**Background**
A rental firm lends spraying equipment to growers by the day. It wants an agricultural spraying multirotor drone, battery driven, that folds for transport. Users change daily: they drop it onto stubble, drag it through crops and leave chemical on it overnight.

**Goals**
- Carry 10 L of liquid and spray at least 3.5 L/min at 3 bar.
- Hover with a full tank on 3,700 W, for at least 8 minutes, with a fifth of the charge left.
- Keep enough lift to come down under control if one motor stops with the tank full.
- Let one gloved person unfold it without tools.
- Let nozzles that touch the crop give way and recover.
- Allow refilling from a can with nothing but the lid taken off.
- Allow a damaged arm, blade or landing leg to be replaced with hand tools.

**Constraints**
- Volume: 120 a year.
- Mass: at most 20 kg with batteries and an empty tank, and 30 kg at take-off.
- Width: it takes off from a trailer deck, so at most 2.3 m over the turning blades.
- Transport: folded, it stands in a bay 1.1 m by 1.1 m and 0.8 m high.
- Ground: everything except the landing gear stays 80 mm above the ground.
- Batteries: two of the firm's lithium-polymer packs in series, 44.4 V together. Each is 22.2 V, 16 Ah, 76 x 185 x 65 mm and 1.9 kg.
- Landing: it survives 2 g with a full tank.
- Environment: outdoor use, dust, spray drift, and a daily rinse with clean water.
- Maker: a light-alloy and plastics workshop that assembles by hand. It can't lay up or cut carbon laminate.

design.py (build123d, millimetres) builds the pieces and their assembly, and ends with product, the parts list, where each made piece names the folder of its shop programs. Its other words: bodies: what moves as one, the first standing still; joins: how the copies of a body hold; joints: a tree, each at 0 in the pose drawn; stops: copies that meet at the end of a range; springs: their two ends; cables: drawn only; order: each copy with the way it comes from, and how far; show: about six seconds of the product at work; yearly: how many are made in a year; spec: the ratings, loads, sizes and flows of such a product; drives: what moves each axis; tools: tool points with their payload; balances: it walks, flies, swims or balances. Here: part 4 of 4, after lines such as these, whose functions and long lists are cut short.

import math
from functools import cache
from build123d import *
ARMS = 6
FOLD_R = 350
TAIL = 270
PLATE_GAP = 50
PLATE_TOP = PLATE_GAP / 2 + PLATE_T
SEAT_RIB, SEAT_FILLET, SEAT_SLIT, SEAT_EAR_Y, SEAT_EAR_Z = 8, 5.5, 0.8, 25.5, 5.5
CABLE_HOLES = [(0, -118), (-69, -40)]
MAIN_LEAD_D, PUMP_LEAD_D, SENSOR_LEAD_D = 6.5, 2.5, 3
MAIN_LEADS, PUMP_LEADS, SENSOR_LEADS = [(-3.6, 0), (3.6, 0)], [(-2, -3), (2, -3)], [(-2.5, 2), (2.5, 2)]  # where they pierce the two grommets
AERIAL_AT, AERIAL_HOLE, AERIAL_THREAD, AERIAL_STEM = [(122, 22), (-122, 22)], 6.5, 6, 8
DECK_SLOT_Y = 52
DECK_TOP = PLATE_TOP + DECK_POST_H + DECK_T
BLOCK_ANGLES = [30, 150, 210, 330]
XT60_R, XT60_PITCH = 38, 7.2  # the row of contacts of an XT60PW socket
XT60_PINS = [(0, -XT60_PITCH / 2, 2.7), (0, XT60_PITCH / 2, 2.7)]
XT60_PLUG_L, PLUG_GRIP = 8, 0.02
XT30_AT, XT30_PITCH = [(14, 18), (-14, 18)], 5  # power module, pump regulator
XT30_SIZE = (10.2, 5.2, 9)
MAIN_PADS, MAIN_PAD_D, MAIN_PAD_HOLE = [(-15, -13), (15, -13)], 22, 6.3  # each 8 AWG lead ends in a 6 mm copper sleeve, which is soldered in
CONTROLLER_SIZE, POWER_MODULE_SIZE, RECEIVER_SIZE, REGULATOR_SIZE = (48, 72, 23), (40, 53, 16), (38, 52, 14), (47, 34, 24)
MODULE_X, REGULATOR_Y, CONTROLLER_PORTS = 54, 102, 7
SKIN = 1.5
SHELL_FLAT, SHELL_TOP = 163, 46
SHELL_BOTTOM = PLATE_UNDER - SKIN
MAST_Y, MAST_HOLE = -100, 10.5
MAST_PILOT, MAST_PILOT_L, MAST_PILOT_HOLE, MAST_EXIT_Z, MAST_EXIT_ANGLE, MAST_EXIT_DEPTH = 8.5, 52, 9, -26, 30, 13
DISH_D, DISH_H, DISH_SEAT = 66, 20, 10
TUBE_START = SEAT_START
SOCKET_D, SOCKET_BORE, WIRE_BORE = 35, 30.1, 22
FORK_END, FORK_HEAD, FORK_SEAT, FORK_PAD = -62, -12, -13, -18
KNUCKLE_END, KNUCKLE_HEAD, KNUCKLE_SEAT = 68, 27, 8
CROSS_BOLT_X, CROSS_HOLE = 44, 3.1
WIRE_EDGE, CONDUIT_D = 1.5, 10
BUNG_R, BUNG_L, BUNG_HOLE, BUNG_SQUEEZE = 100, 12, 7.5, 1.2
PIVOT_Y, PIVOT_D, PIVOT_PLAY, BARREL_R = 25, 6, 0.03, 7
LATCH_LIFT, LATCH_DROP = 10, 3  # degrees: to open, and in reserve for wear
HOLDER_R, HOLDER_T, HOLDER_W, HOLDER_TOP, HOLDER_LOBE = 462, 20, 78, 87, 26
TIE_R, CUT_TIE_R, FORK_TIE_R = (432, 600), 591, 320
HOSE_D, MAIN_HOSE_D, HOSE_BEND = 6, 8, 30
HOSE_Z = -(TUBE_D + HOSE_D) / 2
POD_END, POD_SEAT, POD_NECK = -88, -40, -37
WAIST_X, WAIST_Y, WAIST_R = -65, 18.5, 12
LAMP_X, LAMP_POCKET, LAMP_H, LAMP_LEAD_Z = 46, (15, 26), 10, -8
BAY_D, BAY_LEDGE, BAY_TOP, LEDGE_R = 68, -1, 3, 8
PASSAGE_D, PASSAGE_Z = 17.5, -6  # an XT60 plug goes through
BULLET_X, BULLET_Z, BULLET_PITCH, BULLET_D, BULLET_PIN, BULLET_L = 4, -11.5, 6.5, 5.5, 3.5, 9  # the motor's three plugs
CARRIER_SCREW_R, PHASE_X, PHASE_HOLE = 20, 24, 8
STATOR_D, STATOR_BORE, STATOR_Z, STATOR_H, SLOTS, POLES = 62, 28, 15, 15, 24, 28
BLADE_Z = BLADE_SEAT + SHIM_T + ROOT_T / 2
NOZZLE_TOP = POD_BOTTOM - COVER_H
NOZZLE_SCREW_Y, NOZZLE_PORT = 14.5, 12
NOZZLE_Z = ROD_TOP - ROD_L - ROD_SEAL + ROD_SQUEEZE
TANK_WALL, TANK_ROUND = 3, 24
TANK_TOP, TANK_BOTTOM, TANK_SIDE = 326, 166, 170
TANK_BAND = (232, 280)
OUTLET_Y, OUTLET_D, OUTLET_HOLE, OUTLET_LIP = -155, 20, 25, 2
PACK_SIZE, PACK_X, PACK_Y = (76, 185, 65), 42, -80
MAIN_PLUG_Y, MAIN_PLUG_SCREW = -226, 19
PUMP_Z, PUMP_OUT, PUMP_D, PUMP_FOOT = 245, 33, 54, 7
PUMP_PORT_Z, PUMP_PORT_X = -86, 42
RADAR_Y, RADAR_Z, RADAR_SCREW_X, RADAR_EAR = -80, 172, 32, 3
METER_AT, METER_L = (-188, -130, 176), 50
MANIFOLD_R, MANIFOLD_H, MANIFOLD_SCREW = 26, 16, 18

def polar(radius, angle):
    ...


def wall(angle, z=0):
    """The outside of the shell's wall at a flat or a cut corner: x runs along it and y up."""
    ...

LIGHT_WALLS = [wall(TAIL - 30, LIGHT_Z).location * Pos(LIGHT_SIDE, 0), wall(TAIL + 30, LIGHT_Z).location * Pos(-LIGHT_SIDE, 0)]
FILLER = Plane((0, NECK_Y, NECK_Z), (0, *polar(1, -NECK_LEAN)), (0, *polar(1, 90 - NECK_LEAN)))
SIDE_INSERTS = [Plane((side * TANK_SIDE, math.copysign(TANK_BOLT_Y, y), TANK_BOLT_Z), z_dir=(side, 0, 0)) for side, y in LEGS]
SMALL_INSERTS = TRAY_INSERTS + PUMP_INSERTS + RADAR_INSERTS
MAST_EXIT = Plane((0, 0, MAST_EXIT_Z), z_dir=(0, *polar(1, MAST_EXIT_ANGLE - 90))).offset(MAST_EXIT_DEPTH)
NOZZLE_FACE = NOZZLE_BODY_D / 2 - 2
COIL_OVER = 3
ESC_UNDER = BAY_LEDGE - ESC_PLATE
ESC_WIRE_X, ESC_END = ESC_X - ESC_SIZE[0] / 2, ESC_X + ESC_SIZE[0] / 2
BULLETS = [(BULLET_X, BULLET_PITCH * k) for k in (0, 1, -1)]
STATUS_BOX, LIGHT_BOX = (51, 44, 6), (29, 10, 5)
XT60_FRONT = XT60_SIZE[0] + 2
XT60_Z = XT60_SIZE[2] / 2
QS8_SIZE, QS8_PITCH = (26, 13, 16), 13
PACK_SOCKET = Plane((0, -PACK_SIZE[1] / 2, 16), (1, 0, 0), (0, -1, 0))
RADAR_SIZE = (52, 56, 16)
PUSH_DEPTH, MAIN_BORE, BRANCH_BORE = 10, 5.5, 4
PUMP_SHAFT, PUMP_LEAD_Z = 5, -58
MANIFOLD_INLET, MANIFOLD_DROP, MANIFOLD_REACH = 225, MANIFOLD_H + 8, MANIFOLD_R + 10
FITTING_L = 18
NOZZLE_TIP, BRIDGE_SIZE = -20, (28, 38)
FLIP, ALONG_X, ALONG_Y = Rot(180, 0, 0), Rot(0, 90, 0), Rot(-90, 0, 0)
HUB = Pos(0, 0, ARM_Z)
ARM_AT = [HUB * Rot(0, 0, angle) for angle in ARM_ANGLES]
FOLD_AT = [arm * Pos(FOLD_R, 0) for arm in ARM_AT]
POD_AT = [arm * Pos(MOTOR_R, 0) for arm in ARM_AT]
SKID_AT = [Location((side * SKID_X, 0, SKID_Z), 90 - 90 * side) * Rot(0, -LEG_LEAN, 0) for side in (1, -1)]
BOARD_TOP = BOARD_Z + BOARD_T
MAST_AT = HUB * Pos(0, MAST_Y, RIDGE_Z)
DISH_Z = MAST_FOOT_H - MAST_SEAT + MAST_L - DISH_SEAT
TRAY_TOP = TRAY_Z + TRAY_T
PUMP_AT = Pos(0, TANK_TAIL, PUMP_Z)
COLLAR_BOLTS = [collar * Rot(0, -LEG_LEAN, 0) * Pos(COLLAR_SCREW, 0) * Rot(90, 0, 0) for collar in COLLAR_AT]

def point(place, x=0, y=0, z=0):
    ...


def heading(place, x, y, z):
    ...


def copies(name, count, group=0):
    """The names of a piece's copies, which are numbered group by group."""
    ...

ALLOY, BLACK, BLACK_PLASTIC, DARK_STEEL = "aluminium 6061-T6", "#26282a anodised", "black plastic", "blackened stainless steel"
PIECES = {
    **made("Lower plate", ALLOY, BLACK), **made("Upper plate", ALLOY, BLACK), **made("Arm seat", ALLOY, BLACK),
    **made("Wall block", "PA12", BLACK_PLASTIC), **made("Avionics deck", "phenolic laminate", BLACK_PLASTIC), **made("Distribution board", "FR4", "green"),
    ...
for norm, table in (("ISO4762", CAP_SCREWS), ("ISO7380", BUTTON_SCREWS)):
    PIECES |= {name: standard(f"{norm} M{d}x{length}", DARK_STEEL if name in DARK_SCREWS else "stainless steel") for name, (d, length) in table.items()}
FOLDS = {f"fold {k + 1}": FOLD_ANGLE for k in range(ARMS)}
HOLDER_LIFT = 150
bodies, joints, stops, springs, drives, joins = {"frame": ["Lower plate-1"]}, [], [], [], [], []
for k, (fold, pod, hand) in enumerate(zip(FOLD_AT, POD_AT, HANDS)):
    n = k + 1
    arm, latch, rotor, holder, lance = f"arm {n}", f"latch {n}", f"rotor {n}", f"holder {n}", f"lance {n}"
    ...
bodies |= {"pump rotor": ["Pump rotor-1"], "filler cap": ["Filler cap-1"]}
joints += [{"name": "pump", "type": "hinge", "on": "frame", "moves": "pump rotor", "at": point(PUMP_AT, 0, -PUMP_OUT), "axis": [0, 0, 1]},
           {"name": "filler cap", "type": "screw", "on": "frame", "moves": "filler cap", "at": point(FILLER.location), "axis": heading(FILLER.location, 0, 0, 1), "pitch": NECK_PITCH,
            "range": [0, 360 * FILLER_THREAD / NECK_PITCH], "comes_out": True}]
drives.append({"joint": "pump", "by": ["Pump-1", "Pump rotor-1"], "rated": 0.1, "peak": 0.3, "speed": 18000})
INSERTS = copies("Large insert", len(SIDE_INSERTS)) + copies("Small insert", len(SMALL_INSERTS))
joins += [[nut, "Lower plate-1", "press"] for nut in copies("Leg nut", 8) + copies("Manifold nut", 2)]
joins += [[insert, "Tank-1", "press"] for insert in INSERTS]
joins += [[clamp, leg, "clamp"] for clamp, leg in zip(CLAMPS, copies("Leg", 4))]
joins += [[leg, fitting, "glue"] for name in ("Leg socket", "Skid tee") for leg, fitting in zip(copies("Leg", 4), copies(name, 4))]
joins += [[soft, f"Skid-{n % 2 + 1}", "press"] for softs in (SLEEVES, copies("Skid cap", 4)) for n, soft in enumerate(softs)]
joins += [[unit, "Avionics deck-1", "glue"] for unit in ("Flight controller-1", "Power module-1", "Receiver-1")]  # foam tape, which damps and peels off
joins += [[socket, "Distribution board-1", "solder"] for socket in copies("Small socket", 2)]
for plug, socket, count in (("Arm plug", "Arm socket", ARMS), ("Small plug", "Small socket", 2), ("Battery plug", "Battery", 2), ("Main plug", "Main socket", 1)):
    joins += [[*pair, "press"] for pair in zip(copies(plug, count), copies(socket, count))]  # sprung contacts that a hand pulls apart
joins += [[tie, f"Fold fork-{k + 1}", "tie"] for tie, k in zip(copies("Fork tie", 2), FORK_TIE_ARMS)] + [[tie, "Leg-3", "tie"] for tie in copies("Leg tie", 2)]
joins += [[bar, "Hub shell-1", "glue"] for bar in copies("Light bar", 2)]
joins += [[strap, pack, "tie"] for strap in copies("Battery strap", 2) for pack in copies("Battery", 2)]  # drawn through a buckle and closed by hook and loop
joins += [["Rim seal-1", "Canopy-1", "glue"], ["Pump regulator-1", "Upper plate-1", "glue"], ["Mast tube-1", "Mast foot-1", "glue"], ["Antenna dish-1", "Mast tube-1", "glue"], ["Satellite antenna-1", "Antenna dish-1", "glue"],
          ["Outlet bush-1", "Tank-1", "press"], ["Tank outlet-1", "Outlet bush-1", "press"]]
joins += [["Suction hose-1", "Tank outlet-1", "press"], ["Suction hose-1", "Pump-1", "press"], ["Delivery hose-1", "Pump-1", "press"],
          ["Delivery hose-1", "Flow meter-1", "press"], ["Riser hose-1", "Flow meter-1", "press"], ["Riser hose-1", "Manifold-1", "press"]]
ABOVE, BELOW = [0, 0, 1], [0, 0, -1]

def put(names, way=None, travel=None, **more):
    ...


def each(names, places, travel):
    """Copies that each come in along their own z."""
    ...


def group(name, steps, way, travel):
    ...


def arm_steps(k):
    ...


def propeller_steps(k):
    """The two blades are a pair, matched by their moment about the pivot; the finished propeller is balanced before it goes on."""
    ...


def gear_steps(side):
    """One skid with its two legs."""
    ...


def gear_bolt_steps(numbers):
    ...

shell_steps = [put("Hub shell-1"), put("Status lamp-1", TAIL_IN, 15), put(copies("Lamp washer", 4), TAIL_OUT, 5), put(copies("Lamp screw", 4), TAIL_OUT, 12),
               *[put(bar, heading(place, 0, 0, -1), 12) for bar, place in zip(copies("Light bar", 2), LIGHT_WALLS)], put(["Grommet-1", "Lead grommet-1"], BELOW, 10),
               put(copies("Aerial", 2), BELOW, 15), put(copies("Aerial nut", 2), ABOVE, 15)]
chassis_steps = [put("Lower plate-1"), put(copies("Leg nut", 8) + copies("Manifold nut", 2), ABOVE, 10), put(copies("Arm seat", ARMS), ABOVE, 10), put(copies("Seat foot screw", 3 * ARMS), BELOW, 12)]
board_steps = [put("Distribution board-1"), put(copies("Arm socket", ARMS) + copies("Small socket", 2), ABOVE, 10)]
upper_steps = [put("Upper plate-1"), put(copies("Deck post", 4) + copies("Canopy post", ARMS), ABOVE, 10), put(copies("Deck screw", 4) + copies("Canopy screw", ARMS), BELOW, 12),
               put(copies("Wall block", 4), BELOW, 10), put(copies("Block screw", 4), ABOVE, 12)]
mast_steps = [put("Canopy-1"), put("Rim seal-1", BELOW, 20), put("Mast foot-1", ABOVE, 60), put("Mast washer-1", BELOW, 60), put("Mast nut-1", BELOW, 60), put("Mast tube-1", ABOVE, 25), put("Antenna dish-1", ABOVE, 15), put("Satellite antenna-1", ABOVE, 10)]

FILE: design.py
tank_steps = [put("Tank-1"), *each(INSERTS, [plane.location for plane in SIDE_INSERTS + SMALL_INSERTS], 20),
              put("Outlet bush-1", BELOW, 10), put("Tank outlet-1", BELOW, 30), put("Height radar-1", BELOW, 10), put(copies("Radar washer", 2), BELOW, 20), put(copies("Radar screw", 2), BELOW, 25),
              put(["Pump-1", "Pump rotor-1"], [0, -1, 0], 20), put(copies("Pump washer", 4), [0, -1, 0], 60), put(copies("Pump screw", 4), [0, -1, 0], 70),
              put("Suction hose-1", in_place="threaded"), put("Filler cap-1", heading(FILLER.location, 0, 0, 1), 25),
              *group("tray", [put("Battery plate-1"), put("Main socket-1", ABOVE, 10), put(copies("Socket screw", 2), ABOVE, 20), put(copies("Socket nut", 2), BELOW, 10)], ABOVE, 10),
              put(copies("Tray washer", 4), ABOVE, 10), put(copies("Tray screw", 4), ABOVE, 15)]
order = [*chassis_steps, put(copies("Hub post", 6) + copies("Board post", 4), ABOVE, 10), *group("shell", shell_steps, BELOW, 90), put(copies("End post screw", 2) + copies("Floor screw", 4), BELOW, 15),
         *[put(seal, heading(arm, 1, 0, 0), 15) for seal, arm in zip(copies("Arm seal", ARMS), ARM_AT)],
         *group("board", board_steps, ABOVE, 70), put(copies("Board screw", 4), ABOVE, 60),
         *group("upper plate", upper_steps, ABOVE, 40), put(copies("Seat screw", 2 * ARMS) + copies("Post screw", 6), ABOVE, 45),
         *each(copies("Shell screw", 4), [wall(a).location for a in BLOCK_ANGLES], 15),
         put(copies("Leg socket", 4), BELOW, 15), put(copies("Leg washer", 12), BELOW, 60), put(copies("Leg screw", 12), BELOW, 60), put("Manifold-1", BELOW, 10), put(copies("Manifold screw", 2), BELOW, 35),
         *[step for side in (0, 1) for step in group(f"gear {side + 1}", gear_steps(side), heading(SKID_AT[side], 0, 0, -1), 50)], *gear_bolt_steps(range(4)),
         *group("tank", tank_steps, [0, -1, 0], 450), *each(copies("Tank washer", 4), [plane.location for plane in SIDE_INSERTS], 10), *each(copies("Tank bolt", 4), [plane.location for plane in SIDE_INSERTS], 45),
         *each(copies("Collar screw", 4), COLLAR_BOLTS, 25), *each(copies("Collar nut", 4), [bolt * FLIP for bolt in COLLAR_BOLTS], 15),
         put("Riser hose-1", in_place="threaded"), put("Flow meter-1", BELOW, 20), put("Delivery hose-1", in_place="threaded"),
         *[step for k, arm in enumerate(ARM_AT) for step in group(f"arm {k + 1}", arm_steps(k), heading(arm, 1, 0, 0), 100)],
         put(copies("Tube lock screw", ARMS), ABOVE, 25), put(copies("Pinch screw", 2 * ARMS), ABOVE, 60),
         *[put(plug, path=[heading(arm, 8, 0, 0), [0, 0, 20], heading(arm, -15, 0, 0), [0, 0, 50]]) for plug, arm in zip(copies("Arm plug", ARMS), ARM_AT)], put(copies("Small plug", 2), ABOVE, 60),
         put(copies("Cable tie", 2 * ARMS) + copies("Cut cable tie", ARMS) + copies("Fork tie", 2) + copies("Leg tie", 2), in_place="tied"),
         put("Avionics deck-1", ABOVE, 35), put(copies("Deck screw", 4, 1), ABOVE, 35), put(["Flight controller-1", "Power module-1", "Receiver-1", "Pump regulator-1"], ABOVE, 45),
         *group("canopy", mast_steps, ABOVE, 35), put(copies("Canopy washer", ARMS), ABOVE, 5), put(copies("Canopy screw", ARMS, 1), ABOVE, 15),
         put(copies("Blade holder", ARMS), ABOVE, 50), *[step for k in range(ARMS) for step in propeller_steps(k)],
         *[put(pack, path=[[0, 0, 8], [side * 12, 0, 0], [0, -300, 0]]) for pack, side in zip(copies("Battery", 2), (-1, 1))], put(copies("Battery strap", 2), in_place="threaded"),
         put(copies("Battery plug", 2), [0, -1, 0], 12), put("Main plug-1", ABOVE, 15)]


# ======== Cables
# Rails
#   44.4 V (50.4 full), 83 A in loaded hover, 300 A for 10 s at most: two fused 6S packs in series > QS8 main plug, which isolates all > distribution board; 8 AWG throughout.
#   12 V 6 A: board fuse F2 > XT30 > pump regulator > pump (18 AWG pair).
#   5 V 3 A and 12 V 2 A: board fuse F1 > XT30 > power module > flight controller and the two light bars.
#   12 V 0.1 A in each pod: speed controller > pod lamp.
# Drives
#   Rotors 1 to 6: board > XT60 > 12 AWG pair inside the arm > speed controller (80 A, drawing 50 A at most) > three bullet plugs > 14 AWG phase wires > winding; pulses and return from the flight controller on a two-core lead.
#   Across each fold the three leads run in a corrugated conduit. It is tied to the outer cross bolt and slides in the inner tube: it pushes the slack back as the arm closes, and is too stiff to bow out between the faces.
#   Pump: pulses from the flight controller to the regulator. There are no brakes or encoders: the speed controllers sense the rotors by their back-EMF.
# Inputs of the flight controller, each on a multi-core lead with its supply: receiver, satellite antenna (through the mast), flow meter, height radar. The status lamp is on one of its outputs.
#   The satellite antenna's contacts go into their plug after the lead is threaded; its coil lets the canopy be laid aside. The receiver has a coaxial lead to each aerial.
# Stop: the radio disarms the motors, the speed controllers cut out when the pulses fail, and the main plug cuts the supply.
RED, DARK, GREY = "red rubber", "black rubber", "grey rubber"
OUT, IN, NOSE, AFT = (1, 0, 0), (-1, 0, 0), (0, 1, 0), (0, -1, 0)
GROUND = Location()
cables = []


def way(place, *stations, body="frame"):
    """Points that a cable passes, each with its direction there."""
    return [[body, point(place, *at), heading(place, *Vector(along).normalized())] for at, along in stations]


def cable(d, finish, *ways):
    cables.append({"d": d, "finish": finish, "through": [station for part in ways for station in part]})


def port(size, count, index, end, at=(0, 0, DECK_TOP)):
    """One of the sockets in a module's end, which faces +y or -y."""
    return at[0] + (size[0] - 10) / count * (index - (count - 1) / 2), at[1] + end * (size[1] / 2 - 0.75), at[2] + size[2] / 2


def controller_port(index, end):
    return port(CONTROLLER_SIZE, CONTROLLER_PORTS, index, end)


def power_port(index, end):
    return port(POWER_MODULE_SIZE, 2, index, end, (MODULE_X, 0, DECK_TOP))


def regulator_port(index, end):
    return port(REGULATOR_SIZE, 2, index, end, (0, REGULATOR_Y, PLATE_TOP))


def through_deck(index, end, x):
    """From the flight controller down through the deck's slot and the hatch."""
    return way(HUB, (controller_port(index, end), (0, end, 0)), ((x, end * DECK_SLOT_Y, DECK_TOP - 2), BELOW), ((x, end * DECK_SLOT_Y, PLATE_GAP / 2), BELOW))


def twist(phase, radius=8, start=128, turn=40):
    """Three loose turns inside the inner tube: 70 mm of slack, of which the fold takes up 45."""
    stations = []
    for quarter in range(13):
        y, z = polar(radius, phase + 90 * quarter)
        stations.append(((start + turn * quarter / 4, y, z), (turn / 2 / math.pi, -z, y)))
    return stations


def coil(x, y, z, radius, turns, drift, rise):
    """A flat coil of slack that lies on the upper plate."""
    stations = []
    for quarter in range(4 * turns + 1):
        u, v = polar(radius, 90 * quarter)
        stations.append(((x + u + drift * quarter / 4, y + v, z + rise * quarter / 4), (-v, u, 0)))
    return stations


SIGNAL_PORTS = [(5, 1, 24), (4, 1, 16), (2, 1, -16), (1, 1, -24), (2, -1, -16), (4, -1, 16)]
BUNDLE_Z = -6.5  # under the fold's cross bolts
LEADS = ((3.6, DARK, -1.9, 0.6, 200), (3.6, RED, 1.9, 0.6, 340), (2, GREY, 0, -2.4, 270))  # diameter, colour, place in the bundle and in the twist
FOLD_WAY = ((-CROSS_BOLT_X - 50, BUNDLE_Z), (-CROSS_BOLT_X, BUNDLE_Z), (FORK_SEAT, BUNDLE_Z + 1)), ((KNUCKLE_SEAT, BUNDLE_Z + 1), (CROSS_BOLT_X, BUNDLE_Z), (KNUCKLE_END, BUNDLE_Z))
for k, (arm, fold, pod) in enumerate(zip(ARM_AT, FOLD_AT, POD_AT)):
    body = f"arm {k + 1}"
    across_fold = lambda y, z: [station for part, on_body in zip(FOLD_WAY, ("frame", body)) for station in way(fold, *[((x, y, middle + z), OUT) for x, middle in part], body=on_body)]
    starts = [way(arm, ((XT60_R + XT60_FRONT + XT60_PLUG_L, y, BOARD_TOP + XT60_Z), OUT)) for _, y, _ in XT60_PINS] + [through_deck(*SIGNAL_PORTS[k]) + way(arm, ((TUBE_START - 5, 0, 4), OUT))]
    for start, (d, finish, y, z, phase) in zip(starts, LEADS):
        cable(d, finish, start, way(arm, ((BUNG_R, y, z), OUT), ((BUNG_R + BUNG_L, y, z), OUT), *twist(phase)), across_fold(y, z),
              way(pod, ((WAIST_X, 2 * y or 3, BUNDLE_Z + 1.5 * z), OUT), ((POD_SEAT - 5, y, PASSAGE_Z + z), OUT), ((ESC_WIRE_X, y, PASSAGE_Z + z), OUT), body=body))
    cable(CONDUIT_D, BLACK_PLASTIC, across_fold(0, 0))
    for (x, y), angle in zip(BULLETS, (0, 120, 240)):
        u, v = polar(1.8, angle)
        cable(3, DARK, way(pod, ((x + BULLET_L, y, BULLET_Z), OUT), ((PHASE_X + u, v, BAY_LEDGE), ABOVE), ((PHASE_X + u, v, STATOR_Z - COIL_OVER + 0.5), ABOVE), body=body))
    for side, finish in ((-1, RED), (1, DARK)):
        cable(1.4, finish, way(pod, ((ESC_END, side * 11, ESC_UNDER - 2), OUT), ((28.5, side * 6, LAMP_LEAD_Z + 1), (1, -side, -0.3)), ((LAMP_X - LAMP_POCKET[0] / 2 + 0.2, side, LAMP_LEAD_Z), OUT), body=body))
    branch_z = SHELL_BOTTOM - MANIFOLD_H / 2
    cable(HOSE_D, "clear", way(arm, ((MANIFOLD_REACH - PUSH_DEPTH, 0, branch_z), OUT), ((SHELL_FLAT, 0, branch_z), OUT), ((250, 0, HOSE_Z - 3), OUT), ((FORK_TIE_R, 0, -(SOCKET_D + HOSE_D) / 2 - 0.1), OUT),
                               ((FOLD_R + KNUCKLE_SEAT, PIVOT_Y - BARREL_R, -46), OUT)),  # it crosses the fold under the pivot
          way(arm, ((TIE_R[0], 0, HOSE_Z - 0.1), OUT), ((HOLDER_R + HOLDER_T, 0, HOSE_Z - 0.1), OUT), ((CUT_TIE_R, 0, HOSE_Z - 0.1), OUT), ((TIE_R[1], 0, HOSE_Z - 0.1), OUT), body=body),
          way(pod, ((POD_END + 12, 0, HOSE_Z - 9), (1, 0, -0.35)), ((PUSH_DEPTH - NOZZLE_FACE - FITTING_L, 0, NOZZLE_TOP - NOZZLE_PORT), OUT), body=body))

for side, finish in ((-1, RED), (1, DARK)):
    x, pole, plug_y, plug_z = MAIN_LEADS[side > 0][0], side * QS8_PITCH / 2, PACK_Y - PACK_SIZE[1] / 2 - QS8_SIZE[2], TRAY_TOP + PACK_SOCKET.origin.Z
    cable(MAIN_LEAD_D, DARK, way(GROUND, ((pole, MAIN_PLUG_Y, TRAY_TOP + 2 * QS8_SIZE[2]), ABOVE), ((x, -190, 414), NOSE), ((x, -146, 414), NOSE)),
          way(HUB, ((x, CABLE_HOLES[0][1], SHELL_BOTTOM - 3), ABOVE), ((x, CABLE_HOLES[0][1], -15), ABOVE), ((side * 5, -90, 16), NOSE), ((side * 7, -55, 17), NOSE), ((side * 13, -36, 17), NOSE), ((*MAIN_PADS[side > 0], BOARD_TOP), BELOW)))
    cable(MAIN_LEAD_D, DARK, way(GROUND, ((side * PACK_X + pole, plug_y, plug_z), AFT), ((side * 70, -212, plug_z), (side, 0, 0)), ((side * 95, -208, 372), ABOVE), ((side * 71, -206, 398), (-side, 0, 0)),
                         ((side * 47, -222, 372), BELOW), ((side * 47, MAIN_PLUG_Y, 322), BELOW), ((side * 27, MAIN_PLUG_Y, 302), (-side, 0, 0)), ((pole, MAIN_PLUG_Y, 322), ABOVE), ((pole, MAIN_PLUG_Y, TRAY_TOP), ABOVE)))
    # pump
    shift, hole = 1.5 * side, Vector(CABLE_HOLES[1]) + PUMP_LEADS[side > 0]
    cable(PUMP_LEAD_D, DARK, way(HUB, (Vector(regulator_port(0, -1)) + (shift, 0, 0), AFT), ((-9 + shift, 58, 32), AFT), ((-34 + shift, 8, 14), (-1, -1, 0)), ((hole.X, hole.Y, -10), BELOW), ((hole.X, hole.Y, SHELL_BOTTOM - 3), BELOW)),
          way(GROUND, ((-118 + shift, -112, 408), (-1, -1, -1)), ((-150 + shift, -170, 310), (0, -0.5, -1)), ((-95, -225, 200 + shift), (1, -0.2, -0.6))), way(PUMP_AT, ((-30, -PUMP_OUT, PUMP_LEAD_Z + shift), OUT)))
    # power module and pump regulator
    (ax, ay), (bx, by), top = *XT30_AT, BOARD_TOP + 2 * XT30_SIZE[2]
    cable(2.2, finish, way(HUB, ((ax - side * XT30_PITCH / 2, ay, top), ABOVE), ((6 - shift, DECK_SLOT_Y, DECK_TOP - 4), ABOVE), ((24, 54 + shift, 56), OUT), (Vector(power_port(0, 1)) + (shift, 0, 0), AFT)))
    cable(2.2, finish, way(HUB, ((bx - side * XT30_PITCH / 2, by, top), ABOVE), ((4 - shift, 44, 32), NOSE), (Vector(regulator_port(1, -1)) - (shift, 0, 0), NOSE)))
    # light bars and status lamp
    core = 0.8 * side
    for index, bar in enumerate((-1, 1)):
        cable(1.4, finish, way(HUB * LIGHT_WALLS[index], ((core, 0, -SKIN - LIGHT_BOX[2]), BELOW)),
              way(HUB, ((bar * 12 + core, -125, PLATE_GAP / 2), ABOVE), ((34 + 8 * bar + core, -98, 47), (1, 1, 0)), (Vector(power_port(index, -1)) + (core, 0, 0), NOSE)))
    cable(1.4, finish, way(HUB * wall(TAIL).location, ((10 + core, 8, -SKIN - STATUS_BOX[2]), BELOW)),
          way(HUB, ((7 + core, -122, PLATE_GAP / 2), ABOVE), ((13 + core, -88, 49), NOSE), (Vector(controller_port(5, -1)) + (core, 0, 0), NOSE)))
cable(MAIN_LEAD_D, DARK, way(GROUND, ((QS8_PITCH / 2 - PACK_X, plug_y, plug_z), AFT), ((0, -210, plug_z + 14), OUT), ((PACK_X - QS8_PITCH / 2, plug_y, plug_z), NOSE)))  # the packs' series link
cable(3, GREY, way(HUB, (power_port(1, 1), NOSE), ((42, 46, 49), IN), (controller_port(6, 1), AFT)))
cable(2, GREY, way(HUB, (port(RECEIVER_SIZE, 3, 2, 1, (-MODULE_X, 0, DECK_TOP)), NOSE), ((-32, 46, 49), OUT), (controller_port(0, 1), AFT)))
cable(2, GREY, way(HUB, (controller_port(3, 1), NOSE), ((-14, 66, 48), NOSE), (Vector(regulator_port(0, -1)) - (5, 0, 0), NOSE)))
cable(3, DARK, way(MAST_AT, ((0, 0, DISH_Z + DISH_H), BELOW), ((0, 0, MAST_EXIT_Z + 2), BELOW)), way(MAST_AT * MAST_EXIT.location, ((0, 0, -3), ABOVE)),
      way(HUB, *coil(-14, MAST_Y + 20, 33, 14, 3, -5, 4), ((0, MAST_Y + 48, 51), NOSE), (controller_port(3, -1), NOSE)))
for index, ((x, y), over_deck) in enumerate(zip(AERIAL_AT[::-1], ([((-88, 48, 46), OUT)], [((90, 52, 52), (-1, 1, 0.3)), ((40, 72, 57), IN), ((-30, 72, 56), IN)]))):  # aerials, up beside the arm seats
    cable(1.8, DARK, way(HUB, ((x, y, SHELL_BOTTOM + AERIAL_STEM), ABOVE), ((x, y + 6, -SEAT_EAR_Z - 1), ABOVE), ((x, y + 6, PLATE_TOP), ABOVE), *over_deck, (port(RECEIVER_SIZE, 3, index, 1, (-MODULE_X, 0, DECK_TOP)), AFT)))
for index, start in enumerate((way(GROUND, (Vector(METER_AT) + (0, 9, 0), NOSE), ((-192, -106, 196), ABOVE)),
                               way(GROUND, ((-RADAR_SIZE[0] / 2, RADAR_Y - 16, RADAR_Z - 10), IN), ((-120, -98, 182), (-1, 0, 0.5)), ((-184, -114, 228), (-0.3, -0.1, 1))))):  # flow meter, height radar
    hole = Vector(CABLE_HOLES[1]) + SENSOR_LEADS[index]
    cable(SENSOR_LEAD_D, GREY, start, way(GROUND, ((-186 + 4 * index, -116, 275), (0.2, 0, 1)), ((-138 + 4 * index, -112, 378), (0.6, 0, 1)), ((-92 + 4 * index, -74, 424), (1, 1.3, 0.3))),
          way(HUB, ((hole.X, hole.Y, SHELL_BOTTOM - 3), ABOVE), ((hole.X, hole.Y, -8), ABOVE), ((-46, -42 + 4 * index, 12), OUT), ((-26 + 4 * index, -DECK_SLOT_Y, DECK_TOP - 4), ABOVE), (controller_port(index, -1), NOSE)))

PAYLOAD, THRUST = 10, 115  # kg in the tank; newtons from one rotor at full throttle, against 44 in loaded hover
LATCHES = [f"latch {k + 1}" for k in range(ARMS)]
BLADES = [f"blade {k + 1}{side}" for k in range(ARMS) for side in "ab"]
product = {
    "name": "Six-rotor folding crop-spraying drone, 10 L",
    "yearly": 120,
    "pieces": PIECES, "bodies": bodies, "joins": joins, "joints": joints, "stops": stops, "springs": springs, "drives": drives, "cables": cables, "order": order,
    "tools": [{"on": "Tank-1", "at": [0, 0, TANK_BAND[0]], "payload_kg": PAYLOAD}],
    "balances": True,  # it flies
    "show": [{"move": dict.fromkeys(LATCHES, LATCH_LIFT), "seconds": 0.3}, {"move": FOLDS, "seconds": 1.1}, {"move": dict.fromkeys(FOLDS, 0), "seconds": 1.1},
             {"move": dict.fromkeys(LATCHES, 0), "seconds": 0.2}, {"move": dict.fromkeys(BLADES, 90), "seconds": 0.7},
             {"move": {f"holder {k + 1}": HOLDER_LIFT for k in range(ARMS)}, "seconds": 0.5},
             {"move": {"pump": 2160, **{f"rotor {k + 1}": 1440 for k in range(ARMS)}}, "seconds": 3, "steady": True}],
    "spec": {"grams": 15000,
             "size": [1515, 1320, 705], "volts": 44.4, "watts": 3700,
             "loads": [{"on": "Propeller hub-1", "newtons": THRUST, "way": ABOVE, "at": point(POD_AT[0], z=BLADE_Z)},
                       {"on": "Tank-1", "newtons": 2 * 9.81 * PAYLOAD, "way": BELOW, "at": [0, OUTLET_Y / 2, TANK_BOTTOM + TANK_WALL]}],  # a full tank at 2 g
             "flows": [{"of": "water", "bar": 0, "in": [0, OUTLET_Y, TANK_BOTTOM + 10], "out": point(PUMP_AT, 0, -PUMP_OUT, PUMP_PORT_Z), "bore": 4},
                       {"of": "water", "bar": 8, "in": point(PUMP_AT, 0, -PUMP_OUT, PUMP_PORT_Z), "out": point(HUB, 0, 0, SHELL_BOTTOM - MANIFOLD_H / 2), "bore": 4},
                       {"of": "water", "bar": 8, "in": point(POD_AT[0], PUSH_DEPTH + 1 - NOZZLE_FACE - FITTING_L, 0, NOZZLE_TOP - NOZZLE_PORT), "out": point(POD_AT[0], z=NOZZLE_Z + NOZZLE_TIP + 1), "bore": 1}]},
}
